**Product**
Motor-driven DN100 butterfly valve for water lines. It clamps between two pipe flanges and is opened and shut by a remote command.

**Who needs it**
Operators of pump rooms, irrigation mains and cooling circuits who have no air supply. During a power cut they must still be able to move the valve on the spot.

**Volume**
5,000 a year.

**Must fit**
- EN 1092-2 PN16 flanges, 220 mm across, M16 bolts on a 180 mm circle
- 52 mm face to face (EN 558 series 20)
- ISO 5211 joint between valve and actuator, each replaceable alone
- Two M20 x 1.5 cable entries

**Performance**
- Shuts tight at 16 bar from either side; water at 0 to 90 °C
- At least 45 N m at the stem; we expect up to 30 N m after long standing
- 90° stroke in 10 to 15 s, to avoid water hammer
- Each end position can be set up to 5° past nominal
- Stays where it is when power fails
- 8,000 open-and-shut cycles

**By hand**
- No tools, at most 50 N and 30 turns
- Nothing the user grips may turn under motor power
- Open or shut can be read at a glance without power

**Surroundings and supply**
- IP67, -5 to 45 °C, condensing air
- 100 to 240 V AC, at most 30 W while moving

**Size and mass**
- At most 370 mm above the pipe's centreline, ready for hand use
- Actuator within 140 x 140 mm in plan
- Room for 40 mm of insulation over the flanges
- At most 7.5 kg, so one fitter can hold it in place

**Maker**
A valve firm with machining, coating, assembly and pressure testing, and regular suppliers of castings, forgings, mouldings, sheet metal, gears, springs and electronics.

The designer's answer:

**What 16 bar and 45 N m ask for**

The shut disc carries 1.6 MPa on a 100 mm bore: 12.6 kN, or 6.3 kN on each stem bearing. Pressure also pushes the 18 mm stem outward with about 400 N. I rate the drive at 50 N m to leave something over the required 45.

A 13 s stroke means 1.15 rpm at the stem. That is only about 6 W of useful power, so losses in the gears matter more than motor size.

**Sealing the disc and the flanges with one rubber part**

An offset disc with a clamped seat ring would need a ring and screws inside 52 mm, and separate flange gaskets. I choose a concentric disc in a full EPDM liner. The liner is 5 mm thick in the bore, wraps over both faces of the body and carries a 1.4 mm bead for each pipe flange. Two ribs lock it into the body.

The disc is 101 mm across in a 100 mm liner, so it squeezes the rubber by 1 mm on the diameter. Its rim is part of a sphere and enters the rubber evenly. Flat hub ends press 0.9 mm into lands round the stem holes.

**Two stems instead of one**

A single through stem pinned to the disc is the usual alternative, but each pin hole is a possible leak path. Instead, a square upper stem drives the disc and a plain lower stem helps to carry it.

The lower stem sees 6.3 kN at 18 mm from its bush's middle to the hub: 113 N m. At 14 mm diameter that is about 430 MPa. At 12 mm it would be about 670 MPa, above the roughly 600 MPa yield of tempered 420 stainless. Two circlips in the neck, with a thrust washer between them, hold the upper stem against the 400 N.

The body is sand-cast ductile iron, parted in the disc's plane with 2° draft. Its 147 mm ring passes inside the pipe bolts and four slotted eyes hold it roughly central on them. The top flange stands 173 mm above the centreline to clear the insulation.

**Which ISO 5211 joint**

A hard pull on the handwheel can reach about 73 N m at the stem, as worked out below. F04 is rated at 63 N m, so the valve top is F05, rated at 125, with a 14 mm square. The actuator's foot also has F03 and F07 holes and a star socket, so it can fit other valves, smaller squares with a reducing sleeve.

**Spur gears with a separate lock**

A self-locking worm would hold the disc unaided, but it returns less than half the power. Take a worm at 45 per cent, two spur meshes at 90 per cent each, and the slowest allowed stroke, 200 : 1 from a 200 rpm motor. A 0.55 N m motor then gives 0.55 x 200 x 0.36 = 40 N m, short of the target.

Five spur meshes at 173 : 1 give 0.55 x 173 x 0.9⁵ = 56 N m in 13 s. They don't hold, so a wrap spring in a fixed drum does. Motor or hand draws the spring inward and turns freely; torque from the disc spreads it against the drum. At 50 N m the disc brings at most 50 / 44 = 1.1 N m to the lock. I estimate that it holds about 2.5 N m, still to be tested.

The lock sits on the valve's side of the clutch. A brake on the motor would let go as soon as the user declutched.

The last mesh is module 1.5, 11 teeth driving a 10-tooth sector. At 50 N m the tooth force is 2.2 kN on an 11.7 mm face, or about 1,900 MPa of contact stress. That calls for case-hardened 16MnCr5 and suits thousands of strokes, not endless running. The same sector meets milled stops in the housing, 7° beyond each end.

**Hand drive that the motor can't turn**

A handwheel geared in permanently would spin at about 118 rpm under power. So a lever under the housing lifts a clutch shaft by 4.4 mm. After 2.2 mm its wheel is clear of the motor pinion, and 0.4 mm later a cross pin meets the hand shaft. The two drives are never joined.

The crank then works at 102 : 1, or 25 turns a stroke. At 50 N m it needs 50 / 102 / 0.9⁴ / 0.022 m = 34 N. A tolerance ring slips at 1.1 N m, which limits the stem to 1.1 x 102 x 0.9⁴ = 73 N m. Even without gear losses it would be 112 N m, inside F05's 125. The crank folds into the 60 mm wheel.

**Housing, deck and electrics**

At 5,000 a year, dies for an aluminium housing, cover and terminal lid are justified, since the housing carries bearing bosses, posts, stops and cable entries in one piece. Walls are about 2.5 mm with draft. Bearing seats and stops are machined afterwards.

A 3 mm aluminium deck covers the gears, carries the motor and folds up into two lugs for the control board. One dowel hole and one slot place it without forcing.

Joints use 1.8 mm O-rings in 1.4 mm grooves, a 22 per cent squeeze. The board's circuit should include a small heater against condensation.

Four cams on a shaft pressed into the output shaft work four microswitches: two stop the motor and two report position. Each cam turns and locks separately.

**The small parts**

- The fast gears, the cams and the lock's dog, drum and wheel are sintered, with straight walls along the press direction.
- The last three gear stages are hobbed; their two full wheels centre on splines turned from the next pinion's own teeth.
- Both stems, the camshaft, the clutch shaft and the hand shaft are turned stainless; the output shaft is turned alloy steel.
- Liner, grip, dome, mask and beacon drum are moulded.
- Gear motor, switches, lined bushes, seals, circlips, dowels, screws and cable plugs are bought.

**Order of assembly**

1. Press the bushes into the body, fold in the liner, enter the disc edgewise and turn it. Fit the lower stem and plug, then the upper stem with seal and circlips.
2. Load the housing from above: seals, the bushes over them, output shaft, gears, lock, clutch.
3. Screw down the deck with its motor. Add camshaft, cams, board and earth screw.
4. Lower the cover, complete with dome and handwheel, over the beacon drum. Fit lid, plugs and lever.
5. Bolt actuator to valve with four M6 bolts, then take the cover off once to set the cams.

**Check against the brief**

- Flanges, 52 mm length, ISO 5211 joint, M20 entries: met as drawn. The 147 mm ring has 164 mm between the pipe bolts, and four M6 bolts free the actuator.
- Tight at 16 bar, 0 to 90 °C: to be tested.
- 45 N m: not shown yet. The sum gives 56 N m, and about 50 is my estimate with poor grease, but both leave out the drag of lock and seals. Stem torque must be measured.
- Stroke: 13 s at the motor's rated 200 rpm. The 15 s limit needs 173 rpm under load, still to be measured.
- End setting of 5°: met, with 7° to the stops.
- Holding without power: to be tested. The lock has about 60° of free play, 1.4° at the disc.
- Hand effort: met by calculation, 34 N and 25 turns. The handwheel is uncoupled under power.
- Position at a glance: missed. The drum is plain red all round, so the mask's windows look the same at both ends. It needs a second colour or printed marks.
- 8,000 cycles: to be tested. The last mesh has the highest stress, but the sintered clutch wheel makes some 400,000 turns, so its wear must be worked out too.
- Supply and 30 W: 25 W expected, to be tested. The board's mains and motor circuits aren't in the model yet and must be designed first.
- IP67 and climate: to be tested.
- Height: met, 327 mm with the crank up, 329 if the hand shaft rides up.
- Plan: met as delivered, 125 x 117 mm over screw heads and plugs; two long cable glands in place of the plugs can take the 117 past 140. Either we specify glands that stand out at most 19 mm, or the buyer must say whether glands count.
- Insulation: met, 47 mm under the flange bolts' heads.
- Mass: estimated at 6.3 kg, to be weighed.

One more point stays open: no switch senses the declutch lever. A motor commanded while the lever is over runs free, so the controller must stop it after a set time and report that the valve hasn't moved.

design.py (build123d, millimetres) builds the pieces and their assembly, and ends with product, the parts list, where each made piece names the folder of its shop programs. Its other words: bodies: what moves as one, the first standing still; joins: how the copies of a body hold; joints: a tree, each at 0 in the pose drawn; after: joints that move first; flexible: thin and springy; stops: copies that meet at the end of a range; couples: gears, screws, belts and cables; followers: pushed along until they touch; springs: their two ends; order: each copy with the way it comes from, and how far; show: about six seconds of the product at work; stands: false if it is held, hung or bolted down; mounted: what a wall, door or bench holds; pushed: stays until it is moved on; yearly: how many are made in a year; spec: the ratings, loads, sizes and flows of such a product; harnesses: wires and cables with their ends, holds and runs, cut to length; fills: oil, gas, sand, potting or vacuum in a vessel, not drawn. Part 1 of 3:

FILE: design.py
"""Wafer butterfly valve DN100 PN16 with a 50 N m electric quarter-turn actuator."""
from functools import cache
from math import acos, asin, cos, degrees, pi, prod, radians, sin, tan

from build123d import *


# Valve: origin in the middle of the bore, y along the pipe
WIDTH, RING_R, SAND_DRAFT = 52, 73.5, 2  # EN 558 series 20, between EN 1092-2 PN16 flanges
BORE_R, RECESS_R = 50, 67
LAND_R, RECESS_Y, RIB_R, RIB_Y = 55, 20, 57, (11, 16)  # the liner's seat and its two ribs
BOLT_R, BOLT_ANGLE, EYE_R, EYE_T, EYE_SLOT = 90, 22.5, 20, 14, (29, 22)  # M16 pipe bolts on 180
NECK_R, PAD_X, PAD_Y, PAD_Z = 15, 19.5, 15, (90, 123)
TOP, FLANGE_D, FLANGE_T, SPIGOT = 173, 65, 10, (35, 3)  # ISO 5211 F05
SEAT_CUTTER, SEAT_R = 40, 39  # flats under the flange for the bolts
BODY_EDGE, PLUG_MOUTH = 0.5, 20  # chamfers on the cut edges that a hand meets
F03, F05, F07, SQUARE, STEM_OUT = 36, 50, 70, 14, 15  # ISO 5211 hole circles and drive square
STEM_SQUARE, SQUARE_R, SOCKET_DEEP, STEM_SEAL = SQUARE - 0.06, 1.3, STEM_OUT + 1.5, (14.8, 2.7)
STEM_D, PIVOT_D, STEM_PLAY, BUSH_WALL, BUSH_L = 18, 14, 0.08, 1, 20  # ISO 3547 and ISO 4379 bushes
PIVOT_SEAT, PIVOT_PASSAGE, SOCKET_Z, GLAND_D, GLAND_Z = -56.5, PIVOT_D + 0.25, 28, 28, 164.5
PLUG_D, PLUG_PITCH, PLUG_L, PLUG_Z, PLUG_TAP_Z = 18, 1.5, 10, -102.5, -90  # DIN 906 plug, set flush with thread sealant
PIVOT_END, PIVOT_TOP, PULLER, STEM_EDGE = PLUG_Z + PLUG_L, SOCKET_Z - 3, (6, 12), 1  # the stems stay apart wherever the plug seats
STEM_SEAL_Z, CLIP_T, CLIP_SLOT, SHIM_T, STEM_GROOVE, GLAND_GROOVE = 154, 1.2, 1.3, 1, 17, 29.4  # DIN 471 and 472
DISC_R, DISC_EDGE, HUB_Z, HUB_R, SPINE_R, WEB, SQUEEZE = 50.5, 1, 48.5, 13.5, 12, 6, 0.9
TRAVEL, OVERTRAVEL = 90, 7
PLATE, PLATE_Z, RIVET_X, RIVET_D, RIVET_DEEP = (36, 30, 0.5), 106.5, 15, 2, 6
PLAY, LOOSE, TIGHT = 0.04, 0.1, 0.03  # running fits, bores left as sintered, press fits
CLEAR, SINK, M3_DEEP = {3: 3.4, 4: 4.5, 6: 6.6}, {3: 6.8, 4: 9}, 6.5  # ISO 273 clearance holes, ISO 10642 countersinks

# Actuator: origin in the middle of its mounting face
MID_Y, SIDE, SIDE_R, BACK, BACK_R, FRONT, CORNER_R = 19.5, 45.5, 180, -56, 240, 54, 22
WALL, RIM, RIM_T, DRAFT, CORE_DRAFT = 2.5, 3, 6, 1, 1.5
BOTTOM, FLOOR, SEAM, ROOF, EAR_Z, EAR_R = 10, 13, 50, 111, 37.5, 4.2
COVER_SCREWS = [(x, MID_Y + side * y) for x, y in ((-52, 37.5), (53, 44)) for side in (-1, 1)]
F05_CORE = 16
KEEPER_SEAT = (6.4, 2)  # recess for the washer that keeps a cover screw captive
LID_X, LID_W, LID_TOP, LID_EAR, LID_T, WINDOW, WINDOW_Z = 59, 79, 47.5, 2, 4.5, (64, 26, 6), 29.2
LID_SCREWS = [(MID_Y + side * y, z) for y, z in ((36, 44), (41, 13.6)) for side in (-1, 1)]
ENTRY_X, ENTRY_Z, ENTRY_OUT, ENTRY_D, ENTRY_SEAL = 37.5, 28.5, 51, 20, 1.2  # M20 x 1.5 cable entries
CORD, GROOVE_W, GROOVE_DEEP, LID_LAND = 1.8, 2.5, 1.4, 2.6  # O-rings of cover, lid and dome
DOME_R, DOME_H, DOME_WALL, DOME_FLANGE, DOME_DRAFT, DOME_SEAL_R, DOME_PITCH = 15, 15.5, 1.5, 2.6, 4, 14.9, 28
MASK_H = DOME_H - DOME_WALL - 0.6  # room under the dome for the stub of the mask's gate
AXIS, HAND = Vector(0, 0), Vector(-17.5, 46)
WHEEL_R, WHEEL_TOP, WHEEL_RIM, WELL_Z = 30, 122.5, 8.5, 109
HUB_WELL_Z, HAND_BOSS_Z, DRAIN_W = 107, 99.5, 3
CRANK_R, CRANK_Z, CRANK_TURN, KNUCKLE, CRANK_SEAT, CRANK_D = 22, 119, 100, 6, 3.5, 5
CRANK_PIVOT, CRANK_PIVOT_L, PIVOT_MOUTH = 2.5, 20, 4
GRIP_Z, GRIP_L, GRIP_SEAT, GRIP_TAP = 15.5, 19, 13, (2.5, 6)
LEVER, LEVER_T, LEVER_Z, LEVER_SWING, RAMP = Vector(10, 56), 1.5, 9.5, 24, 30  # pivot and ramp

# Gear train, as (module, pinion teeth, wheel teeth): 200 rpm / 173 gives 90 degrees in 13 s, the handwheel has 102 : 1
MOTOR_MESH, LOCK_MESH, FIRST_MESH, SECOND_MESH, LAST_MESH = (0.8, 20, 34), (0.6, 20, 46), (0.6, 12, 51), (1, 11, 42), (1.5, 11, 30)
SHIFT, THINNING, SECTOR_TEETH, TOOTH_LEAD, SHAFT_EDGE = 0.4, 0.06, 10, 2.5, 0.3
LOCK_WAY, SECOND_WAY, MOTOR_WAY, MOTOR_TURN = 2, 144, 210, 289
FIRST_Z, SECOND_Z, SECTOR_Z = (20, 25, 33.9), (25.6, 33.6, 46.8), (34.6, 46.3)  # undersides, steps and tops
PINION_Z, LOCK_Z, CLUTCH_Z, MOTOR_PINION_Z = (19.5, 25.6), (36.6, 39.6, 47.8), (32, 40.2, 42.4), (35, 39.7, 42.4)
SMALL_BUSH, SECOND_BUSH, SHORT_BUSH, HAND_BUSH = (6, 4, 12), (10, 7, 18), (10, 4, 18), (8, 5.5, 15)  # bore, length, flange
OUTPUT_D, COLLAR_D, WAIST_D, JOURNAL_D, OUTPUT_SEAT, COLLAR_TOP, OUTPUT_TOP = 25, 29.4, 17.4, 12, 15, 19.3, 54.5  # in ISO 3547 bushes
DRUM_D, DRUM_Z, DRUM_EAR_R, DRUM_SCREW_R, DRUM_SCREW_WAYS = (19, 23), (27.5, 36.3), 4.8, 15, (142, -24)  # the spring lock
LOCK_WIRE, LOCK_PITCH, LOCK_COILS, LOCK_PRESS, TANG_GAP, TANG_BEND, TANG_TIP = 1.4, 1.5, 5, 0.2, 120, 2, 5
LOCK_HUB, CLAW_R, FINGER, DOG_FLANGE = 9.2, 7.4, 110, (20, 1.5)
CLUTCH_D, CLUTCH_BODY, CLUTCH_END_D, CLUTCH_GROOVE, CLUTCH_TOP, TIP_R, FLAT = 6, 8, 5, 4, 64, 2.5, 2.5
SLIP_RING, SPRING_PEG, PINION_HUB, E_SLOT = (6, 10), (3.39, 2.5), (11.8, 5.6), 0.75
DOG_D, DOG_SLOT, DOG_Z, DOG_BITE, NEUTRAL = 2, 2.5, 55.2, 1.8, 0.4  # the cross pin meets the hand shaft only after the motor is out of mesh
LIFT = MOTOR_PINION_Z[2] - CLUTCH_Z[1] + NEUTRAL + DOG_BITE
HAND_D, HAND_Z, HAND_BORE, HAND_MOUTH, HAND_FLATS = 8, (DOG_Z + DOG_D / 2 + LIFT - DOG_BITE, 110.5), 5.1, 6.1, 5.5
HAND_SPRING_Z, HAND_COLLAR_Z, HAND_RISE = 82, (85, 86.5), DOG_BITE + 0.4
NOSE_D, NOSE_FLATS = 7.3, HAND_FLATS - 0.12  # the hand shaft's end passes its O-ring untouched and slips into the wheel
SEAL_LEAD, SEAL_LEAD_R = 20, 1  # ISO 3601-2 lead-in: its angle and rounded edge
OUTPUT_BORE = (OUTPUT_D + 0.4, OUTPUT_D + 3, 2)  # passage, seat for seal and bush, its floor
CLUTCH_BORE, COVER_BORE = (CLUTCH_D + 0.2, CLUTCH_D + 2, 13.7), (HAND_D + 0.2, HAND_D + 2, 100.7)
MOTOR_D, MOTOR_CAN, MOTOR_SHAFT, MOTOR_BOSS, MOTOR_OFF, MOTOR_RING, MOTOR_L = 37, 32, 6, 12, 7, 31, (22, 30.8)
DOG_BORE, PINION_BORE = (CLUTCH_D - PLAY + LOOSE, FLAT + PLAY), (MOTOR_SHAFT + LOOSE, FLAT + LOOSE / 2)
DECK_Z, DECK_T, DECK_BEND, DECK_EDGE, PARTITION = 48, 3, 4, 20, 23
DECK_SCREWS, POST_WEBS = [(13, -16), (20.5, 55.5), (-44, -4), (-37, 51)], (90, 190, 120)  # the first stands on the stop wall
STOP_R, STOP_CUTTER, DOWEL, FAR_DOWEL, DECK_PIN = 16.3, 5, Vector(22, 3), Vector(-33, -14), (6, 16)  # ISO 8734 dowels

# Electrics
BOARD_X, BOARD_T, BOARD_W, BOARD_Z, BOARD_REST = 32, 1.6, (65, 74), (35, 51, 107.5), 27  # a 12 mm cable passes under the board
LUGS, LUG_W, STANDOFF_Z = (-13.5, 21), 11, (64, 90)
EARTH_X, EARTH, EARTH_SEAT, EARTH_WASHER = 45, (24, 21.5), 10, (4.3, 9, 0.8)  # the supply's earth core is clamped straight to the housing
CAMSHAFT_D, CAMSHAFT_Z, CAM_T, CAM_H, CAM_Z, CAM_HUB = 6, (45, 121), 3, 9, 57, 14
CAM_BORE, DRUM_SEAT, DRUM_FLAT, SPIGOT_D, CAMSHAFT_EDGE = CAMSHAFT_D + LOOSE, 8, 2, 5, 0.4
KNURLED_D, CAM_R, CAM_DWELL, CAM_RAMP = SPIGOT_D + 0.01, (17, 21.6), 4, 70
CAM_TURNS = [28, 26.5, -TRAVEL - 33, -TRAVEL - 34.5]  # stop shut, report shut, report open, stop open
LEAF_PRESSED = [9.8, 10.3, 0, 0]  # degrees, with the disc on its stop
SWITCH, SWITCH_FOOT, SWITCH_PINS, SWITCH_Y = (19.8, 10.2, 6.4), 2.9, (-8, 0.8, 8), 4.7
LEAF, LEAF_HINGE, LEAF_SLOPE, LEAF_TRAVEL = (16, 0.3, 3.6), (-8.6, 7.6, SWITCH[2] / 2), 12.5, 10.5  # the switch's lever clicks at 7.5 degrees


def polar(r, angle):
    return Vector(r * cos(radians(angle)), r * sin(radians(angle)))


def way(v):
    return Vector(1, 0).get_signed_angle(v, Vector(0, 0, 1))


def centres(mesh):
    return mesh[0] * (mesh[1] + mesh[2]) / 2


def meshed(turn, teeth, mate_teeth, toward):
    """Where a tooth of the mating gear stands."""
    return toward + 180 + ((toward - turn) * teeth + 180) / mate_teeth


SECOND, LOCK, MOTOR = polar(centres(LAST_MESH), SECOND_WAY), HAND + polar(centres(LOCK_MESH), LOCK_WAY), HAND + polar(centres(MOTOR_MESH), MOTOR_WAY)
SPAN = (SECOND - LOCK).length
FIRST = LOCK + polar(centres(FIRST_MESH), way(SECOND - LOCK) + degrees(
    acos((SPAN**2 + centres(FIRST_MESH)**2 - centres(SECOND_MESH)**2) / (2 * SPAN * centres(FIRST_MESH)))))
DECK_TOP, WHEEL_HUB_Z = DECK_Z + DECK_T, HUB_WELL_Z + 1
NOSE_Z = WHEEL_HUB_Z - 0.2
SEAL_LEAD_Z = NOSE_Z - (HAND_D - PLAY - NOSE_D) / 2 / tan(radians(SEAL_LEAD))
DOWELS, DOWEL_SEAT = [DOWEL, FAR_DOWEL], (DECK_PIN[0] - TIGHT, DECK_Z, DECK_TOP - DECK_PIN[1])
CORES = [*[(4.4, 20, (FRONT - 1, MID_Y + side * 35.5)) for side in (-1, 1)], (5, 30, (22.6, 5.5)), (5, 30, (9, -21.2)),
         (6.5, 30, (FAR_DOWEL.X, FAR_DOWEL.Y))]  # from below, to keep the casting thin
BEARINGS = [(HAND, SMALL_BUSH, PINION_Z[0]), (LOCK, SMALL_BUSH, PINION_Z[0]), (FIRST, SMALL_BUSH, FIRST_Z[0]), (SECOND, SECOND_BUSH, SECOND_Z[0])]
THRUST_BOSSES = [(flange + 0.5, z - 1, place) for place, (_, _, flange), z in BEARINGS]
BUSH_SEATS = [(HAND, *CLUTCH_BORE[1:], PINION_Z[0]), *[(place, bore + 2, z - length - 0.2, z) for place, (bore, length, _), z in BEARINGS[1:]]]
DRUM_EARS = [polar(DRUM_SCREW_R, a) for a in DRUM_SCREW_WAYS]
DRUM_SCREWS = [LOCK + ear for ear in DRUM_EARS]
MOTOR_HOLES = [Vector(MOTOR_OFF, 0) + polar(MOTOR_RING / 2, a) for a in (90, 210, 330)]
MOTOR_SCREWS = [MOTOR + hole.rotate(Axis.Z, MOTOR_TURN) for hole in MOTOR_HOLES]
SECTOR_WAY, SECTOR_HALF = SECOND_WAY - TRAVEL / 2, SECTOR_TEETH * 180 / LAST_MESH[2]
STOP_HALF = TRAVEL / 2 + OVERTRAVEL + SECTOR_HALF
STOP_CUTS = [[Vector(r, -side * STOP_CUTTER / 2).rotate(Axis.Z, SECOND_WAY + side * STOP_HALF) for r in (12, 21.3)] for side in (-1, 1)]
SECOND_TURN = meshed(SECTOR_WAY - OVERTRAVEL + 180 / LAST_MESH[2], LAST_MESH[2], LAST_MESH[1], SECOND_WAY)
FIRST_TURN = meshed(SECOND_TURN, SECOND_MESH[2], SECOND_MESH[1], way(FIRST - SECOND))
LOCK_TURN = meshed(FIRST_TURN, FIRST_MESH[2], FIRST_MESH[1], way(LOCK - FIRST))
CLUTCH_TURN = meshed(LOCK_TURN, LOCK_MESH[2], LOCK_MESH[1], way(HAND - LOCK))
PINION_TURN = meshed(CLUTCH_TURN, MOTOR_MESH[2], MOTOR_MESH[1], MOTOR_WAY)
F03_HOLES, F05_HOLES, F07_HOLES, BOLT_SEATS = ([polar(r, a) for a in (45, 135, 225, 315)] for r in (F03 / 2, F05 / 2, F07 / 2, SEAT_R))
STEM_SHOULDER = HUB_Z + 0.2
PLATE_RIVETS = [(side * RIVET_X, PLATE_Z) for side in (-1, 1)]
DOME_SCREWS = [(x * DOME_PITCH / 2, y * DOME_PITCH / 2) for x in (-1, 1) for y in (-1, 1)]
STANDOFFS = [(y, z) for y in LUGS for z in STANDOFF_Z]
SWITCH_Z = [CAM_Z + CAM_T / 2 + k * CAM_H for k in range(4)]
LEVER_GUIDE, LEVER_BEND, LEVER_HOLE, SHOULDER = Vector(-17, -4), 2.5, 4.3, 2.1  # on DIN 923 screws
LEVER_SCREWS = [LEVER, LEVER + LEVER_GUIDE]
FOOT_TAPS = {"F03 holes": (5, 0, 9, F03_HOLES), "F05 holes": (6, 0, 15, F05_HOLES), "F07 holes": (8, 0, 11, F07_HOLES),  # ISO 5211
             "lever screws": (3, LEVER_Z, LEVER_Z + 6, LEVER_SCREWS)}
TOP_TAPS = {"deck screws": (4, DECK_Z, DECK_Z - 11, DECK_SCREWS), "cover screws": (4, SEAM, EAR_Z - 1.5, COVER_SCREWS),
            "drum screws": (4, DRUM_Z[0], DRUM_Z[0] - 8.3, DRUM_SCREWS)}
FRONT_TAPS = {"lid screws": (4, LID_X, LID_X - 8, LID_SCREWS), "earth screw": (4, EARTH_X, EARTH_X - 9, [EARTH])}
LEVER_LEGS = [((-28.5, 0.2), 270, 9, RAMP, 8.5, 1), ((-53, -3), 200, 9.5, 90, 3, 2)]  # root, way, width, bend, length, corner
DECK_LEGS = [((DECK_EDGE, y), 0, LUG_W, 90, STANDOFF_Z[1] + 5 - DECK_TOP - DECK_BEND, 2) for y in LUGS]
FOOT = BOLT_R * cos(radians(BOLT_ANGLE)) + EYE_R
UP = (Align.CENTER, Align.CENTER, Align.MIN)
CUT = Mode.SUBTRACT


def rounds(d, z0, z1, at=((0, 0),), taper=0, mode=Mode.ADD, plane=Plane.XY):
    """Round bosses or holes, d across at z0, that run to z1 and narrow by the taper."""
    h = abs(z1 - z0)
    base = Plane((0, 0, z0), x_dir=(1, 0, 0), z_dir=(0, 0, z1 - z0))
    one = Solid.make_cone(d / 2, d / 2 - h * tan(radians(taper)), h, base) if taper else Solid.make_cylinder(d / 2, h, base)
    add([plane * Pos(*p) * one for p in at], mode=mode)


def prism(sketch, z0, z1, taper=0, mode=Mode.ADD, plane=Plane.XY):
    """The sketch at z0, drawn to z1 and narrowing by the taper."""
    solid = Solid.extrude(Pos(0, 0, z0) * sketch.face(), (0, 0, z1 - z0))
    if taper:
        solid = solid.draft([f for f in solid.faces() if abs(f.normal_at().Z) < 0.5], Plane((0, 0, z0), z_dir=(0, 0, z1 - z0)), taper)
    add(plane * solid, mode=mode)


def sunk_holes(z0, z1, at=((0, 0),), size=3):
    rounds(CLEAR[size], z0, z1, at, mode=CUT)
    rounds(SINK[size], z0, z0 + size * (0.6 if z1 > z0 else -0.6), at, 45, CUT)


def groove(d, z, width):
    add(Pos(0, 0, z) * ring(d, d + 6, width), mode=CUT)


def turned(points):
    """A solid of revolution about z from its (r, z) outline."""
    return Solid.revolve(Face(Wire.make_polygon([(r, 0, z) for r, z in points])), 360, Axis.Z)


def level(shape, value, axis=Axis.Z):
    """The edges that lie in one plane across the axis."""
    return [e for e in shape.edges() if all(abs((e @ t).dot(axis.direction) - value) < 1e-3 for t in (0, 0.3, 0.5))]


def wedge(r, start, end):
    return Face(Wire.make_polygon([(0, 0), *[polar(r, start + (end - start) * k / 4) for k in range(5)]]))


def slot(x, length, width):
    with BuildSketch() as s:
        with Locations((x, 0)):
            SlotOverall(length, width)
    return s.sketch


def flats(across, along=None):
    """What a cutter takes off a shaft to leave a square, or two flats."""
    with BuildSketch() as s:
        Rectangle(40, 40)
        Rectangle(along or across, across, mode=CUT)
    return s.sketch


def d_section(d, flat):
    with BuildSketch() as s:
        Circle(d / 2)
        split(bisect_by=Plane.YZ.offset(flat), keep=Keep.BOTTOM)
    return s.sketch


def drive_square():
    """The square hole with eased corners that takes a stem or the output shaft."""
    with BuildSketch() as s:
        RectangleRounded(SQUARE, SQUARE, SQUARE_R)
    return s.sketch


def band(outline, width):
    """A strip along the edge of a sketch."""
    rim = outline.wire()
    return Face(rim.offset_2d(width / 2)) - Face(rim.offset_2d(-width / 2))


def gear(module, teeth, shift=0, turn=0, addendum=1):
    """Involute outline, 20 degrees, with a tooth toward turn."""
    pitch, base = module * teeth / 2, module * teeth / 2 * cos(radians(20))
    root, tip = pitch + module * (shift - 1.25), pitch + module * (shift + addendum)
    involute = lambda r: tan(acos(base / r)) - acos(base / r)
    half = lambda r: degrees((pi / 2 + 2 * shift * tan(radians(20)) - THINNING) / teeth + involute(pitch) - involute(r))
    low = max(base, root + 0.28 * module)
    radii, edges = [low + (tip - low) * f for f in (0, 0.12, 0.35, 0.65, 1)], []
    for k in range(teeth):
        a, step = turn + 360 * k / teeth, 360 / teeth
        rise, fall = [polar(r, a - half(r)) for r in radii], [polar(r, a + half(r)) for r in radii[::-1]]
        edges += [Edge.make_spline(rise), Edge.make_three_point_arc(rise[-1], polar(tip, a), fall[0]), Edge.make_spline(fall),
                  Edge.make_three_point_arc(fall[-1], polar(root, a + step / 2), polar(low, a + step - half(low)))]
    return Face(Wire(edges))


def tip_d(module, teeth, shift=0):
    return module * (teeth + 2 + 2 * shift)


def bent_leg(leg, t, r, side):
    """A leg of sheet that bends up (side 1) or down (-1) from a plate lying on z = 0."""
    root, heading, width, angle, length, corner = leg
    with BuildPart() as p:
        with BuildSketch(Plane.XZ):
            with BuildLine():
                bend = JernArc((0, t / 2), (1, 0), r + t / 2, side * angle)
                straight = PolarLine(bend @ 1, length, side * angle)
            trace(line_width=t)
        extrude(amount=width / 2, both=True)
        end = p.faces().sort_by_distance(Plane.XZ.from_local_coords(straight @ 1))[0]
        fillet(end.edges().sort_by(SortBy.LENGTH)[:2], corner)
    return Pos(root) * Rot(0, 0, heading) * p.part


# ---------------------------------------------------------------- valve
def cast_slab(sketch, half, edge):
    """A sketch in the parting plane, drawn to both sides with draft and rounded edges."""
    with BuildPart() as p:
        prism(sketch, 0, half, SAND_DRAFT, plane=Plane.XZ)
        fillet(level(p, -half, Axis.Y), edge)
        mirror(about=Plane.XZ)
    return p.part


def cast_block(x, z0, z1, half, edge=1.5):
    with BuildSketch() as s:
        with Locations((0, (z0 + z1) / 2)):
            RectangleRounded(2 * x, z1 - z0, edge + 1)
    return cast_slab(s.sketch, half, edge)


def body_casting(stock=0):
    face, rays = WIDTH / 2 + stock, [a + side * BOLT_ANGLE for a in (90, 270) for side in (-1, 1)]
    with BuildSketch() as rim:  # the ring thickens under the neck
        Circle(RING_R)
        with BuildLine():
            crest = CenterArc((0, 0), RING_R + 2.5, 68, 44)
            Polyline(crest @ 1, polar(RING_R - 2, 123), polar(RING_R - 2, 57), crest @ 0)
        make_face()
        fillet([v for v in rim.vertices() if v.Y > 10], 6)
    with BuildSketch() as eyes:
        for a in rays:
            SlotCenterPoint(polar(BOLT_R - 15, a), polar(BOLT_R, a), 2 * EYE_R)
        Rectangle(2 * BOLT_R * sin(radians(BOLT_ANGLE)), 2 * FOOT)
        Circle(RECESS_R)
    with BuildPart() as slots:
        for a in rays:
            prism(Rot(0, 0, a) * slot(BOLT_R + 0.5, *EYE_SLOT), 0, EYE_T, -SAND_DRAFT, plane=Plane.XZ)
        mirror(about=Plane.XZ)
    with BuildSketch() as pad:  # raised panel on the side of the ring
        Circle(RING_R + 2)
        add(wedge(2 * RING_R, 167, 199), mode=Mode.INTERSECT)
        fillet(pad.vertices(), 2)
    with BuildSketch() as neck:
        Circle(NECK_R)
        for long, wide, turn in ((PAD_X + 0.3, 7.7, 0), (17.5, 7, 90)):
            Polygon((long, 0), (long - 0.3, wide - 0.5), (0, wide), (0.3 - long, wide - 0.5), (-long, 0),
                    (0.3 - long, 0.5 - wide), (0, -wide), (long - 0.3, 0.5 - wide), rotation=turn)
        fillet([v for v in neck.vertices() if min(abs(v.X), abs(v.Y)) > 1], 1.5)
    with BuildPart() as flange:
        under, over = TOP - FLANGE_T, TOP + stock
        add(turned([(0, under - 2.8), (FLANGE_D / 2, under - 1.5), (FLANGE_D / 2, over), (0, over + stock / 2)]))
        fillet(level(flange, under - 1.5), 1.2)
        prism(neck.sketch, PAD_Z[1] - 1, TOP - 1)
        fillet(flange.edges(Select.NEW), 1.2)
    with BuildPart() as stalk:  # with a flat for a label on each side
        add(cast_block(PAD_X + 0.5, RECESS_R, PAD_Z[1], 17.5))
        for side in (-1, 1):
            with BuildSketch(Plane.YZ):
                Polygon(*[(side * y, z) for y, z in ((PAD_Y, PAD_Z[0]), (PAD_Y + 3, PAD_Z[0] - 6), (PAD_Y + 3, TOP), (PAD_Y, TOP))], align=None)
            extrude(amount=2 * PAD_X, both=True, mode=CUT)
    with BuildPart() as p:
        add(cast_slab(rim.sketch, WIDTH / 2 + 5, 1))
        Box(4 * RING_R, 2 * face, 4 * RING_R, mode=Mode.INTERSECT)
        for feature, blend in ((stalk.part, 3), (cast_block(11, 0.5 - FOOT, -RECESS_R, PAD_Y), 3),
                               (cast_slab(pad.sketch, 21.5, 1), 1), (cast_slab(eyes.sketch, EYE_T / 2, 2.5), 2.5)):
            add(feature)
            fillet(p.edges(Select.NEW), blend)
        add(flange.part)
        for side in (-1, 1):
            rounds(2 * LAND_R - 6, 0, side * face, taper=-SAND_DRAFT, mode=CUT, plane=Plane.XZ)
        add(slots.part, mode=CUT)
        fillet(p.edges(Select.NEW), 2)
    return p.part


def make_body():
    with BuildPart() as p:
        add(body_casting())
        cut_faces = [p.faces().sort_by(Axis.Y)[0], p.faces().sort_by(Axis.Y)[-1], p.faces().sort_by(Axis.Z)[-1]]
        chamfer([e for face in cut_faces for e in face.outer_wire().edges()], BODY_EDGE)
        rounds(2 * LAND_R, -WIDTH, WIDTH, mode=CUT, plane=Plane.XZ)
        for side in (-1, 1):
            rounds(2 * RIB_R, side * RIB_Y[0], side * RIB_Y[1], mode=CUT, plane=Plane.XZ)
            rounds(2 * RECESS_R, side * RECESS_Y, side * WIDTH, mode=CUT, plane=Plane.XZ)
        rounds(STEM_D + 2 * BUSH_WALL, TOP, 0, mode=CUT)
        rounds(PIVOT_PASSAGE, -FOOT, 0, mode=CUT)
        rounds(PIVOT_D + 2 * BUSH_WALL, -FOOT, PIVOT_SEAT, mode=CUT)
        rounds(PIVOT_D + 1.75, PIVOT_SEAT, PIVOT_SEAT + 1, taper=59, mode=CUT)  # the shoulder that stops the bush
        rounds(PLUG_D, -FOOT - 1, PLUG_TAP_Z, mode=CUT)
        rounds(PLUG_MOUTH, -FOOT, 2 - FOOT, taper=45, mode=CUT)
        rounds(SPIGOT[0], TOP, TOP - SPIGOT[1], mode=CUT)
        rounds(GLAND_D, TOP, GLAND_Z, mode=CUT)
        rounds(GLAND_GROOVE, GLAND_Z + CLIP_SLOT + SHIM_T, GLAND_Z + 2 * CLIP_SLOT + SHIM_T, mode=CUT)
        rounds(CLEAR[6], TOP, TOP - FLANGE_T - 1, F05_HOLES, mode=CUT)
        rounds(SEAT_CUTTER, TOP - FLANGE_T, TOP - FLANGE_T - 3, BOLT_SEATS, mode=CUT)
        chamfer([e for e in level(p, TOP - FLANGE_T) if abs(e.radius - FLANGE_D / 2) < 0.01], BODY_EDGE)
        rounds(RIVET_D, -PAD_Y, RIVET_DEEP - PAD_Y, PLATE_RIVETS, mode=CUT, plane=Plane.XZ)
    return p.part


def make_liner():
    face = WIDTH / 2
    with BuildPart() as p:
        with BuildSketch():
            with BuildLine():
                Polyline((BORE_R, 0), (BORE_R, face - 3), (BORE_R + 1.5, face), (53.5, face), (54.2, face - 0.7), (55, face))
                ThreePointArc((55, face), (61, face + 1.4), (RECESS_R, face))  # bead that the pipe flange squeezes
                Polyline((RECESS_R, face), (RECESS_R, RECESS_Y), (LAND_R, RECESS_Y), (LAND_R, RIB_Y[1]),
                         (RIB_R, RIB_Y[1]), (RIB_R, RIB_Y[0]), (LAND_R, RIB_Y[0]), (LAND_R, 0))
                mirror(about=Plane.XZ)
            make_face()
        revolve(axis=Axis.Y)
        for side, d in ((1, STEM_D), (-1, PIVOT_D)):  # lands that press on the hubs, holes that grip the stems
            rounds(2 * HUB_R + 4, side * (HUB_Z - SQUEEZE), side * (BORE_R + 1))
            rounds(d - SQUEEZE, 0, side * RING_R, mode=CUT)
    return p.part


def disc_casting(stock=2):
    r, end = DISC_R + stock, HUB_Z + stock
    with BuildPart() as p:
        with BuildSketch():
            with BuildLine():
                web = TangentArc((0, WEB), (r + 4, 1.5), tangent=(1, 0))
                Line(web @ 1, (r + 4, 0))
                mirror(about=Plane.XZ)
                Line((0, WEB), (0, -WEB))
            make_face()
        revolve(axis=Axis.Y)
        with BuildSketch(Plane.XZ):
            with BuildLine():
                flare = TangentArc((SPINE_R, 32), (HUB_R + 1, end + 1), tangent=(0, 1))
                Line((SPINE_R, 0), flare @ 0)
                Polyline(flare @ 1, (0, end + 1), (0, 0))
                mirror(about=Plane.XZ)
            make_face()
        revolve(axis=Axis.Z)
        Box(4 * r, 4 * r, 2 * end + 1, mode=Mode.INTERSECT)
        fillet([e for e in p.edges() if abs(e.center().Z) < HUB_Z and 8 < abs(e.center().X) < 15 and WEB - 1 < abs(e.center().Y) < WEB], 8)
        with BuildSketch(mode=Mode.PRIVATE) as rim:
            Circle(r)
            Rectangle(2 * r, 2 * end, mode=Mode.INTERSECT)
        add(cast_slab(rim.sketch, 18, 1), mode=Mode.INTERSECT)
    return p.part


def disc_blank():
    """The turned disc and its edges. The rim is part of a sphere, so it squeezes the liner evenly as it swings in."""
    with BuildPart() as ball:
        with BuildSketch(Plane.XZ) as s:
            Circle(DISC_R)
            Rectangle(2 * DISC_R, 2 * HUB_Z, align=(Align.MIN, Align.CENTER), mode=Mode.INTERSECT)
            fillet([v for v in s.vertices() if v.X > 1 and abs(v.Y) > 1], 4)
        revolve(axis=Axis.Z)
    with BuildPart() as p:
        add(disc_casting())
        add(ball.part, mode=Mode.INTERSECT)
    return p.part, [e for e in p.edges() if min(abs((e @ t).Y) for t in (0, 0.5, 1)) > 1 and ball.part.shell().distance_to(e @ 0.5) < 1e-3]


def make_disc():
    blank, edges = disc_blank()
    with BuildPart() as p:
        add(blank.fillet(DISC_EDGE, edges))
        rounds(PIVOT_D, -HUB_Z, HUB_Z, mode=CUT)
        prism(drive_square(), SOCKET_Z, HUB_Z, mode=CUT)
    return p.part


def make_upper_stem():
    with BuildPart() as p:
        rounds(STEM_D - STEM_PLAY, SOCKET_Z, TOP + STEM_OUT)
        chamfer(p.edges().filter_by(GeomType.CIRCLE), STEM_EDGE)
        groove(STEM_SEAL[0], STEM_SEAL_Z - STEM_SEAL[1] / 2, STEM_SEAL[1])
        groove(STEM_GROOVE, GLAND_Z, CLIP_SLOT)  # DIN 471
        prism(flats(STEM_SQUARE), SOCKET_Z, STEM_SHOULDER, mode=CUT)
        prism(flats(STEM_SQUARE), TOP - 1, TOP + STEM_OUT, mode=CUT)
    return p.part


def make_lower_stem():
    """Goes in from below and stands on the plug; a screw in its end draws it out again."""
    with BuildPart() as p:
        rounds(PIVOT_D - STEM_PLAY, PIVOT_END, PIVOT_TOP)
        chamfer(p.edges().filter_by(GeomType.CIRCLE), STEM_EDGE)
        rounds(PULLER[0], PIVOT_END, PIVOT_END + PULLER[1], mode=CUT)
    return p.part


def make_rating_plate():
    with BuildPart() as p:
        with BuildSketch():
            RectangleRounded(*PLATE[:2], 2)
            with Locations((-RIVET_X, 0), (RIVET_X, 0)):
                Circle(1.1, mode=CUT)
        extrude(amount=PLATE[2])
    return p.part


# ---------------------------------------------------------------- enclosure
def plan(grow=0, front_r=4):
    """The walls seen from above."""
    with BuildSketch() as s:
        with Locations((BACK + BACK_R, MID_Y)):
            Circle(BACK_R + grow)
        for side in (-1, 1):
            with Locations((0, MID_Y + side * (SIDE_R - SIDE))):
                Circle(SIDE_R + grow, mode=Mode.INTERSECT)
        split(bisect_by=Plane.YZ.offset(FRONT + grow), keep=Keep.BOTTOM)
        fillet(s.vertices().sort_by(Axis.X)[:2], CORNER_R + grow if grow <= 0 else 3)
        fillet(s.vertices().sort_by(Axis.X)[-2:], front_r)
    return s.sketch


def front_ear(x, y):
    inward = 1 if y < MID_Y else -1
    with BuildSketch() as s:
        Polygon(*[(x + u, y + inward * v) for u, v in ((-2, -EAR_R), (FRONT + RIM - x - 0.3, -EAR_R), (FRONT + RIM - x, 8), (-13, 8))][::inward], align=None)
        fillet([v for v in s.vertices() if abs(v.Y - y) < 5], 3.5)
    return s.sketch


@cache
def rim_outline():
    """The flange of housing and cover, with ears for the screws."""
    with BuildSketch() as s:
        add(plan(RIM, 1))
        for screw in COVER_SCREWS[2:]:
            add(front_ear(*screw))
        with Locations(*COVER_SCREWS[:2]):
            Circle(EAR_R)
    return s.sketch


def window(grow=0):
    with BuildSketch() as s:
        with Locations((MID_Y, WINDOW_Z)):
            RectangleRounded(WINDOW[0] + 2 * grow, WINDOW[1] + 2 * grow, WINDOW[2] + grow)
    return s.sketch


def lid_outline():
    with BuildSketch() as s:
        with Locations((MID_Y, (BOTTOM + LID_TOP) / 2)):
            RectangleRounded(LID_W, LID_TOP - BOTTOM, 3.5)
        SlotCenterPoint((MID_Y, LID_SCREWS[2][1]), LID_SCREWS[2], 2 * (LID_SCREWS[2][1] - BOTTOM))
    return s.sketch


def housing_room(top=SEAM):
    with BuildSketch() as s:
        add(plan(-WALL + (top - SEAM) * tan(radians(CORE_DRAFT)), 11))
    with BuildPart() as p:
        prism(s.sketch, top, FLOOR, CORE_DRAFT)
        fillet(level(p, FLOOR), 1.5)
    return p.part


def rooted(outline, top):
    """A die-cast boss or rib, with draft and a fillet at its root."""
    with BuildPart() as p:
        rounds(200, FLOOR - 1, FLOOR)
        prism(outline, top, FLOOR - 0.5, -CORE_DRAFT if top > 30 else -3)
        fillet(p.edges(Select.NEW), 1)
    return p.part


def stop_wall():
    """Curves round the output shaft; the sector's flanks meet its two ends, and a dowel ties it to the deck."""
    (x, y), edge = DECK_SCREWS[0], PARTITION + 0.5
    with BuildSketch() as s:
        Polygon((-20, -32), (x + 3, -32), (x + 3, y + 5), DOWEL + Vector(6, -3), DOWEL + Vector(6, 2), (edge, DOWEL.Y + 6), (edge, 30), (-20, 30), align=None)
        fillet(s.vertices(), 4)
        add(wedge(60, SECOND_WAY + STOP_HALF, SECOND_WAY - STOP_HALF + 360), mode=Mode.INTERSECT)
        Circle(STOP_R, mode=CUT)
        with Locations((1, -8.3)):  # thins it along the side wall
            Circle(9, mode=CUT)
        fillet(s.vertices().sort_by(Axis.Y)[-1], 0.5)
    return s.sketch


@cache
def housing_casting(stock=0):
    top = SEAM + stock
    bosses = [(34, OUTPUT_SEAT + 0.5, AXIS), *[(d, high + stock, place) for d, high, place in THRUST_BOSSES],
              *[(11, 19.3, hole) for hole in F05_HOLES], *[(12, 17, hole) for hole in F07_HOLES], *[(6.5, 19, hole) for hole in LEVER_SCREWS],
              *[(8, DECK_Z + stock, hole) for hole in DECK_SCREWS], *[(8, DRUM_Z[0] + stock, hole) for hole in DRUM_SCREWS]]
    ribs = [(stop_wall(), DECK_Z - 0.4), (Pos(PARTITION, 41) * Face.make_rect(1.6, 54), DECK_Z - 3),
            (Pos(FAR_DOWEL) * Rot(0, 0, 260) * slot(5, 20, 10), DECK_Z - 0.4),
            *[(Pos(post) * Rot(0, 0, turn) * pocket(0, 16, 5, 1), DECK_Z - 1) for post, turn in zip(DECK_SCREWS[1:], POST_WEBS)],
            *[(Pos(post) * Rot(0, 0, turn) * pocket(0, 7, 5, 1), DRUM_Z[0] - 1) for post, turn in zip(DRUM_SCREWS, (90, 0))],
            (Pos(0, BOARD_REST) * pocket(PARTITION, BOARD_X - 0.3, 2.5, 1), BOARD_Z[0] + 3),
            (Pos(0, EARTH[0]) * pocket(EARTH_X - 6, EARTH_X + 0.3, 8, 1), EARTH[1] + 4)]
    with BuildPart() as inside:  # bearing bosses, posts, stop wall, partition, board rest and earth lug
        for d, high, place in bosses:
            add(rooted(Pos(place) * Face(Wire.make_circle(d / 2)), high))
        for outline, high in ribs:
            add(rooted(outline, high))
        prism(plan(-1.5), top, FLOOR - 0.5, DRAFT, Mode.INTERSECT)
    with BuildSketch() as foot:
        Circle(20)
        with Locations(*F05_HOLES):
            Circle(6.2)
        fillet([v for v in foot.vertices() if abs(Vector(v).length - 20) < 0.01 and abs(v.Y) > 1], 2)
    with BuildPart() as column:  # one boss of the foot runs up the wall and ends in a slope
        prism(Pos(F07_HOLES[2]) * Rot(0, 0, 90) * slot(2, 17.6, 13.6), -stock, SEAM - RIM_T, -CORE_DRAFT)
        split(bisect_by=Plane((0, -32.2, 34), z_dir=(0, -2, 1)), keep=Keep.BOTTOM)
    with BuildPart() as p:
        prism(plan(), SEAM - RIM_T, BOTTOM, DRAFT)
        fillet(level(p, BOTTOM), 2.5)
        prism(rim_outline(), top, SEAM - RIM_T, DRAFT)
        for screw in COVER_SCREWS[2:]:
            prism(front_ear(*screw), top, EAR_Z, DRAFT)
        for x, y in COVER_SCREWS[:2]:
            with BuildSketch(mode=Mode.PRIVATE) as ear:
                SlotCenterPoint((x + 4, y + (4 if y < MID_Y else -4)), (x, y), 2 * EAR_R - 0.4)
            prism(ear.sketch, SEAM - RIM_T, EAR_Z, 2)
        prism(lid_outline(), ENTRY_X - 3, LID_X + stock, plane=Plane.YZ)
        for side in (-1, 1):
            rounds(27, side * (ENTRY_OUT + stock) - MID_Y, side * 34 - MID_Y, [(ENTRY_X, ENTRY_Z)], -2, plane=Plane.XZ)
        prism(foot.sketch, -stock, FLOOR, -1.5)
        rounds(13.6, -stock, 16, F07_HOLES[:2] + F07_HOLES[3:], -CORE_DRAFT)
        rounds(8, LEVER_Z - stock, FLOOR, LEVER_SCREWS, -5)
        add(column.part)
        add(housing_room(top), mode=CUT)
        add(inside.part)
        prism(window(), LID_X + stock, FRONT - 8, 2, CUT, Plane.YZ)
        rounds(OUTPUT_D - 0.5, OUTPUT_SEAT + 3, -stock, taper=1.5, mode=CUT)
        rounds(DECK_PIN[0] - 0.7, *DOWEL_SEAT[1:], DOWELS, 3, CUT)
        for place, d, floor, high in BUSH_SEATS[1:]:
            rounds(d - 0.8, high, floor + 0.5, [place], 3, CUT)
        rounds(4.8, DECK_Z, 33, [(8, -20.8)], 2, CUT)
        rounds(3.1, DECK_Z + stock, DECK_Z - 9, DECK_SCREWS, 2, CUT)
        rounds(3.1, top, SEAM - 8.5, COVER_SCREWS, 2, CUT)
        rounds(3.1, LID_X + stock, LID_X - 8.5, LID_SCREWS, 2, CUT, Plane.YZ)
        for d, high, hole in CORES:
            rounds(d, BOTTOM, high, [hole], 2, CUT)
        rounds(OUTPUT_D + 2.4, OUTPUT_SEAT + 3, 2.5, taper=1.5, mode=CUT)
        rounds(3.9, -stock, 9, F03_HOLES, 2, CUT)
        rounds(4.8, -stock, F05_CORE, F05_HOLES, 1.5, CUT)
        for hole, deep in zip(F07_HOLES, (12, 12, 32, 12)):
            rounds(6.4, -stock, deep, [hole], 2, CUT)
        for side in (-1, 1):
            rounds(ENTRY_D - 2, side * (ENTRY_OUT + stock) - MID_Y, side * 30 - MID_Y, [(ENTRY_X, ENTRY_Z)], 2, CUT, Plane.XZ)
    return p.part


def make_housing():
    with BuildPart() as p:
        add(housing_casting())
        for place, (passage, *_) in ((AXIS, OUTPUT_BORE), (HAND, CLUTCH_BORE)):
            rounds(passage, 0, PINION_Z[0], [place], mode=CUT)
        for place, *size in [(AXIS, *OUTPUT_BORE[1:], PINION_Z[0]), *BUSH_SEATS]:
            rounds(*size, [place], mode=CUT)
        rounds(COLLAR_D + 1, OUTPUT_SEAT, OUTPUT_SEAT + 5, mode=CUT)
        rounds(*DOWEL_SEAT, DOWELS, mode=CUT)
        for ends in STOP_CUTS:
            with BuildSketch(Plane.XY.offset(SECOND_Z[1])):
                SlotCenterPoint((ends[0] + ends[1]) / 2, ends[1], STOP_CUTTER)
            extrude(amount=DECK_Z - SECOND_Z[1], mode=CUT)
        for tapped in (FOOT_TAPS | TOP_TAPS).values():
            rounds(*tapped, mode=CUT)
        for tapped in FRONT_TAPS.values():
            rounds(*tapped, mode=CUT, plane=Plane.YZ)
        rounds(EARTH_SEAT, EARTH_X, EARTH_X + 2, [EARTH], mode=CUT, plane=Plane.YZ)
        for side in (-1, 1):
            rounds(ENTRY_D, side * ENTRY_OUT - MID_Y, side * 30 - MID_Y, [(ENTRY_X, ENTRY_Z)], mode=CUT, plane=Plane.XZ)
        prism(band(plan(), GROOVE_W), SEAM, SEAM - GROOVE_DEEP, mode=CUT)
        prism(band(window(LID_LAND), GROOVE_W), LID_X, LID_X - GROOVE_DEEP, mode=CUT, plane=Plane.YZ)
    return p.part


def drain(grow=0):
    """The gutter that leads water from the hand shaft's well out through the side"""
    return Pos(HAND) * Rot(0, 0, 90) * pocket(0, 25, DRAIN_W + 2 * grow, 1)


def cover_room(stock=0):
    with BuildPart() as p:
        prism(plan(-WALL + (stock + RIM_T) * tan(radians(DRAFT)), 3), SEAM - stock, ROOF - WALL, DRAFT)
        fillet(level(p, ROOF - WALL), 1.2)
        rounds(44, WELL_Z - WALL, ROOF, [HAND], -10, CUT)
        rounds(20, HUB_WELL_Z - 2, ROOF, [HAND], -3, CUT)
        prism(drain(2), HUB_WELL_Z - 2, ROOF, -3, CUT)
        rounds(14, HAND_BOSS_Z, ROOF, [HAND], -3, CUT)
        rounds(37, ROOF - WALL - 1, ROOF, taper=-10, mode=CUT)
        rounds(6.5, ROOF - 10.5, ROOF, DOME_SCREWS, -3, CUT)
    return p.part


def cover_casting(stock=0):
    with BuildPart() as p:
        prism(plan(), SEAM + RIM_T, ROOF, DRAFT)
        fillet(level(p, ROOF), 2.9)
        prism(rim_outline(), SEAM - stock, SEAM + RIM_T, DRAFT)
        fillet(p.faces().filter_by(Plane.XY).sort_by(Axis.Z)[1].inner_wires()[0].edges(), 0.6)
        add(cover_room(stock), mode=CUT)
        rounds(36, WELL_Z, ROOF, [HAND], -45, CUT)
        rounds(HAND_BUSH[2] + 1, HUB_WELL_Z, ROOF, [HAND], -3, CUT)
        prism(drain(), HUB_WELL_Z, ROOF, -3, CUT)
        rounds(23, ROOF, ROOF - 5, taper=-3, mode=CUT)
        rounds(HAND_D - 0.5, HAND_BOSS_Z, ROOF, [HAND], 3, CUT)
    return p.part


def make_cover():
    with BuildPart() as p:
        add(cover_casting())
        rounds(CLEAR[4], SEAM, SEAM + RIM_T, COVER_SCREWS, mode=CUT)
        rounds(KEEPER_SEAT[0], SEAM, SEAM + KEEPER_SEAT[1], COVER_SCREWS, mode=CUT)
        rounds(COVER_BORE[0], HAND_BOSS_Z, HUB_WELL_Z, [HAND], mode=CUT)
        rounds(*COVER_BORE[1:], HUB_WELL_Z, [HAND], mode=CUT)
        rounds(3, ROOF, ROOF - M3_DEEP, DOME_SCREWS, mode=CUT)
        prism(band(Face(Wire.make_circle(DOME_SEAL_R)), GROOVE_W), ROOF, ROOF - GROOVE_DEEP, mode=CUT)
    return p.part


def make_terminal_lid(stock=0):
    """Its joint face is milled and left bare, like the housing's, so the screws earth it."""
    with BuildSketch() as panel:
        with Locations((MID_Y, (BOTTOM + LID_TOP) / 2)):
            Rectangle(LID_W - 1, LID_TOP - BOTTOM - 1)
        with Locations(*LID_SCREWS):
            Circle(5, mode=CUT)
        fillet(panel.vertices(), 2)
    with BuildPart() as p:
        prism(lid_outline(), LID_EAR, -stock, -3)
        prism(panel.sketch, LID_EAR, LID_T, 5)
        fillet(level(p, LID_T), 1.2)
        prism(window(-1.4), LID_T - WALL, -stock, -10, CUT)
        rounds(4.75, LID_EAR, -stock, LID_SCREWS, 5, CUT)
    return p.part


def make_dome():
    with BuildSketch() as flange:
        Circle(DOME_SEAL_R + 2)
        for screw in DOME_SCREWS[:2]:
            SlotCenterPoint((0, 0), screw, 8.6)
    with BuildPart() as p:
        rounds(2 * DOME_R, 0, DOME_H, taper=DOME_DRAFT)
        fillet(level(p, DOME_H), 1.8)
        prism(flange.sketch, 0, DOME_FLANGE, 2)
        rounds(2 * (DOME_R - DOME_WALL), 0, DOME_H - DOME_WALL, taper=DOME_DRAFT, mode=CUT)
        fillet(level(p, DOME_H - DOME_WALL), 0.4)
        rounds(CLEAR[3], 0, DOME_WALL, DOME_SCREWS, mode=CUT)
        rounds(6, DOME_WALL, DOME_FLANGE, DOME_SCREWS, -2, CUT)
    return p.part


def mask_blank(inset=0):
    with BuildPart() as p:
        rounds(2 * (DOME_R - DOME_WALL - inset) - 0.2, 0, MASK_H - inset, taper=DOME_DRAFT)
    return p.part


def make_beacon_mask():
    """Black cup inside the dome: the drum shows through its two windows."""
    with BuildPart() as p:
        add(mask_blank())
        add(mask_blank(1.2), mode=CUT)
        prism(Face.make_rect(17, 40), 0, DOME_H - DOME_WALL - 2, DOME_DRAFT, CUT)
    return p.part


def make_beacon_drum():
    high = CAMSHAFT_Z[1] - ROOF
    with BuildPart() as p:
        rounds(22, 0, high + 1.5, taper=2)
        rounds(19, 0, high, taper=2, mode=CUT)
        rounds(8.5, high, high - 3, taper=1)
        fillet(level(p, high), 0.5)
        prism(d_section(SPIGOT_D - TIGHT, DRUM_FLAT), high - 3, high, mode=CUT)
    return p.part


# ---------------------------------------------------------------- drive
def deck_plate():
    with BuildSketch() as s:
        add(plan(-WALL - 0.8))
        split(bisect_by=Plane.YZ.offset(DECK_EDGE), keep=Keep.BOTTOM)
        with Locations(DOWEL):
            RectangleRounded(16, 16, 4)
        chamfer([v for v in s.vertices() if abs(v.X - DECK_EDGE) < 0.01 and abs(v.Y - DOWEL.Y) < 9], 2)
        with Locations(DECK_SCREWS[1]):
            Circle(4.8)
        with Locations(*DECK_SCREWS):
            Circle(CLEAR[4] / 2, mode=CUT)
    return s.sketch


DECK_SEATS = [(JOURNAL_D + 2, [AXIS]), (CLUTCH_END_D + 2, [HAND, LOCK]), (SMALL_BUSH[0] + 2, [FIRST]), (SHORT_BUSH[0] + 2, [SECOND]),
              (MOTOR_BOSS + 0.03, [MOTOR]), (DECK_PIN[0] + 0.03, [DOWEL])]


def dowel_slot():
    """One dowel places the deck; the other, in this slot, only keeps it from turning."""
    return Pos(FAR_DOWEL) * Rot(0, 0, way(DOWEL - FAR_DOWEL)) * slot(0, DECK_PIN[0] + 1, DECK_PIN[0] + 0.05)


def make_deck():
    with BuildPart() as p:
        prism(deck_plate(), 0, DECK_T)
        add([bent_leg(leg, DECK_T, DECK_BEND, 1) for leg in DECK_LEGS])
        for d, places in DECK_SEATS:
            rounds(d, 0, DECK_T, places, mode=CUT)
        prism(dowel_slot(), 0, DECK_T, mode=CUT)
        sunk_holes(0, DECK_T, MOTOR_SCREWS)
        rounds(4.2, DECK_EDGE, BOARD_X, [(y, z - DECK_Z) for y, z in STANDOFFS], mode=CUT, plane=Plane.YZ)
    return p.part


def output_profile():
    low, top = (OUTPUT_D - PLAY) / 2, (JOURNAL_D - PLAY) / 2
    return [(0, 0.5), (low - 0.6, 0.5), (low, 2), (low, OUTPUT_SEAT), (COLLAR_D / 2, OUTPUT_SEAT), (COLLAR_D / 2, COLLAR_TOP),
            (WAIST_D / 2 + 2, COLLAR_TOP), (WAIST_D / 2, COLLAR_TOP + 2),
            (WAIST_D / 2, SECTOR_Z[1]), (top, SECTOR_Z[1]), (top, OUTPUT_TOP - 0.5), (top - 0.5, OUTPUT_TOP), (0, OUTPUT_TOP)]


def make_output_shaft():
    with BuildPart() as p:
        add(turned(output_profile()))
        prism(flats(STEM_SQUARE), *SECTOR_Z, mode=CUT)
        rounds(SQUARE, 0, SOCKET_DEEP + 1.5, mode=CUT)
        for turn in (0, 45):  # ISO 5211 star socket
            prism(Rot(0, 0, turn) * Face.make_rect(SQUARE, SQUARE), 0, SOCKET_DEEP, mode=CUT)
        rounds(SPIGOT_D, CAMSHAFT_Z[0] - 0.5, OUTPUT_TOP, mode=CUT)
    return p.part


def sector_outline(rim):
    with BuildSketch() as s:
        add(rim)
        add(wedge(40, SECTOR_WAY - SECTOR_HALF, SECTOR_WAY + SECTOR_HALF), mode=Mode.INTERSECT)
        Circle(14.5)
        fillet([v for v in s.vertices() if abs(Vector(v).length - 14.5) < 0.01 and abs(v.Y) > 0.1], 1.5)
    return s.sketch


def make_sector():
    with BuildPart() as p:
        prism(sector_outline(gear(LAST_MESH[0], LAST_MESH[2], -SHIFT, SECTOR_WAY + 180 / LAST_MESH[2])), *SECTOR_Z)
        prism(drive_square(), *SECTOR_Z, mode=CUT)
    return p.part


def spline(mesh):
    """Minor and major diameter where a pinion's teeth are turned down to carry the wheel before it."""
    return mesh[0] * (mesh[1] - 0.5), mesh[0] * (mesh[1] + 1)


def spline_hole(mesh):
    """Centres on the major diameter; the wheel stands between the bush's flange and the pinion's full teeth."""
    minor, major = spline(mesh)
    with BuildSketch() as s:
        add(gear(*mesh[:2], SHIFT + 0.08))
        Circle((major + PLAY) / 2, mode=Mode.INTERSECT)
        Circle(minor / 2)
    return s.sketch


def steps(low, *rises):
    """A stepped shaft as (diameter, from, to), from its lower end and the diameter and top of each step."""
    return [(d, z0, z1) for z0, (d, z1) in zip([low, *[z for _, z in rises]], rises)]


LOCK_SHAFT = steps(PINION_Z[0] - 3.7, (SMALL_BUSH[0] - PLAY, PINION_Z[0]), (tip_d(*FIRST_MESH[:2], SHIFT), PINION_Z[1]),
                   (CLUTCH_D - PLAY, LOCK_Z[0] - 0.2), (CLUTCH_END_D - PLAY, DECK_TOP + 2))
FIRST_SHAFT = steps(FIRST_Z[0] - 3.7, (SMALL_BUSH[0] - PLAY, FIRST_Z[0]), (spline(SECOND_MESH)[1], FIRST_Z[1]),
                    (tip_d(*SECOND_MESH[:2], SHIFT), FIRST_Z[2]), (8, SECOND_Z[2]), (SMALL_BUSH[0] - PLAY, DECK_TOP))

SECOND_SHAFT = steps(SECOND_Z[0] - 6.7, (SECOND_BUSH[0] - PLAY, SECOND_Z[0]), (spline(LAST_MESH)[1], SECOND_Z[1]),
                     (tip_d(*LAST_MESH[:2], SHIFT), SECOND_Z[2]), (SHORT_BUSH[0] - PLAY, DECK_TOP - 0.4))
CLUTCH_SHAFT = steps(LEVER_Z - LIFT, (CLUTCH_D - PLAY, PINION_Z[0]), (CLUTCH_BODY, CLUTCH_Z[0]), (CLUTCH_END_D, CLUTCH_Z[2]),
                     (CLUTCH_END_D - 2 * PLAY, CLUTCH_TOP), (SPRING_PEG[0], CLUTCH_TOP + SPRING_PEG[1]))
HAND_SHAFT = steps(HAND_Z[0], (HAND_D, HAND_COLLAR_Z[0]), (12, HAND_COLLAR_Z[1]), (9.3, HAND_BOSS_Z - HAND_RISE),
                   (HAND_D - PLAY, SEAL_LEAD_Z), (NOSE_D, HAND_Z[1]))


def shaft(sizes, mesh=None, teeth_z=None):
    """A stepped shaft, with the mesh's pinion cut into it."""
    with BuildPart() as p:
        for size in sizes:
            rounds(*size)
        chamfer(level(p, sizes[0][1]) + level(p, sizes[-1][2]), SHAFT_EDGE)
        if mesh:
            prism(Face.make_rect(40, 40) - gear(*mesh[:2], SHIFT, addendum=1.05), *teeth_z, mode=CUT)
    return p.part


def splined_wheel(mesh, next_mesh, z):
    with BuildPart() as p:
        prism(gear(mesh[0], mesh[2], -SHIFT), *z[:2])
        prism(spline_hole(next_mesh), *z[:2], mode=CUT)
    return p.part


def make_first_gear():
    return splined_wheel(FIRST_MESH, SECOND_MESH, FIRST_Z)


def make_first_pinion():
    return shaft(FIRST_SHAFT, SECOND_MESH, FIRST_Z[::2])


def make_second_gear():
    return splined_wheel(SECOND_MESH, LAST_MESH, SECOND_Z)


def make_second_pinion():
    return shaft(SECOND_SHAFT, LAST_MESH, SECOND_Z[::2])


# The spring lock: the lock wheel's finger draws the spring away from the drum by one tang and drives the dog through it.
# Torque from the valve makes the dog push a tang the other way, which spreads the spring in the drum, and the disc stays put.
COIL_R, COIL_Z = (DRUM_D[0] - LOCK_WIRE) / 2 + LOCK_PRESS, PINION_Z[1] + DOG_FLANGE[1] + LOCK_WIRE / 2
TANG_LEAD = degrees(asin(TANG_BEND / (COIL_R - TANG_BEND)))
TANG_ROOT, COIL_ANGLE = TANG_BEND / tan(radians(TANG_LEAD)), 360 * LOCK_COILS + TANG_GAP - 2 * TANG_LEAD


def make_lock_shaft():
    with BuildPart() as p:
        add(shaft(LOCK_SHAFT, FIRST_MESH, PINION_Z))
        prism(Pos(FLAT + 2, 0) * Face.make_rect(4, 8), PINION_Z[1], LOCK_Z[0], mode=CUT)
    return p.part


def make_lock_spring():
    high = LOCK_PITCH * COIL_ANGLE / 360
    with BuildPart() as p:
        with BuildLine() as path:
            coil = Rot(0, 0, TANG_LEAD - TANG_GAP) * Edge.make_helix(LOCK_PITCH, high, COIL_R)
            add(coil)
            for end, turn in ((coil @ 0, -TANG_GAP), (coil @ 1, 0)):
                tang = Line(*[polar(r, turn) + Vector(0, 0, end.Z) for r in (TANG_TIP, TANG_ROOT)])
                TangentArc(tang @ 1, end, tangent=tang % 1)
        with BuildSketch(Plane(path.wire() @ 0, z_dir=path.wire() % 0)):
            Circle(LOCK_WIRE / 2)
        sweep(path=path.wire())
    return p.part


def dog_claw():
    with BuildSketch() as s:
        Circle(CLAW_R)
        split(bisect_by=Plane.XZ.offset(-LOCK_WIRE / 2), keep=Keep.BOTTOM)
        fillet(s.vertices(), 0.5)
        Circle(LOCK_HUB / 2)
    return s.sketch


def make_lock_dog():
    with BuildPart() as p:
        rounds(DOG_FLANGE[0], PINION_Z[1], PINION_Z[1] + DOG_FLANGE[1])
        prism(dog_claw(), PINION_Z[1], LOCK_Z[0])
        prism(d_section(*DOG_BORE), PINION_Z[1], LOCK_Z[0], mode=CUT)
    return p.part


def finger():
    with BuildSketch() as s:
        add(Face(wedge(20, -FINGER, 0).wire().offset_2d(-LOCK_WIRE / 2)))
        Circle(CLAW_R, mode=Mode.INTERSECT)
        Circle(LOCK_HUB / 2 + 0.2, mode=CUT)
        fillet(s.vertices(), 0.7)
    return s.sketch


def make_lock_wheel():
    with BuildPart() as p:
        prism(gear(LOCK_MESH[0], LOCK_MESH[2]), *LOCK_Z[:2])
        rounds(LOCK_HUB, *LOCK_Z[1:])
        prism(finger(), DRUM_Z[0] - 0.2, LOCK_Z[0])
        rounds(CLUTCH_END_D + PLAY, *LOCK_Z[::2], mode=CUT)
    return p.part
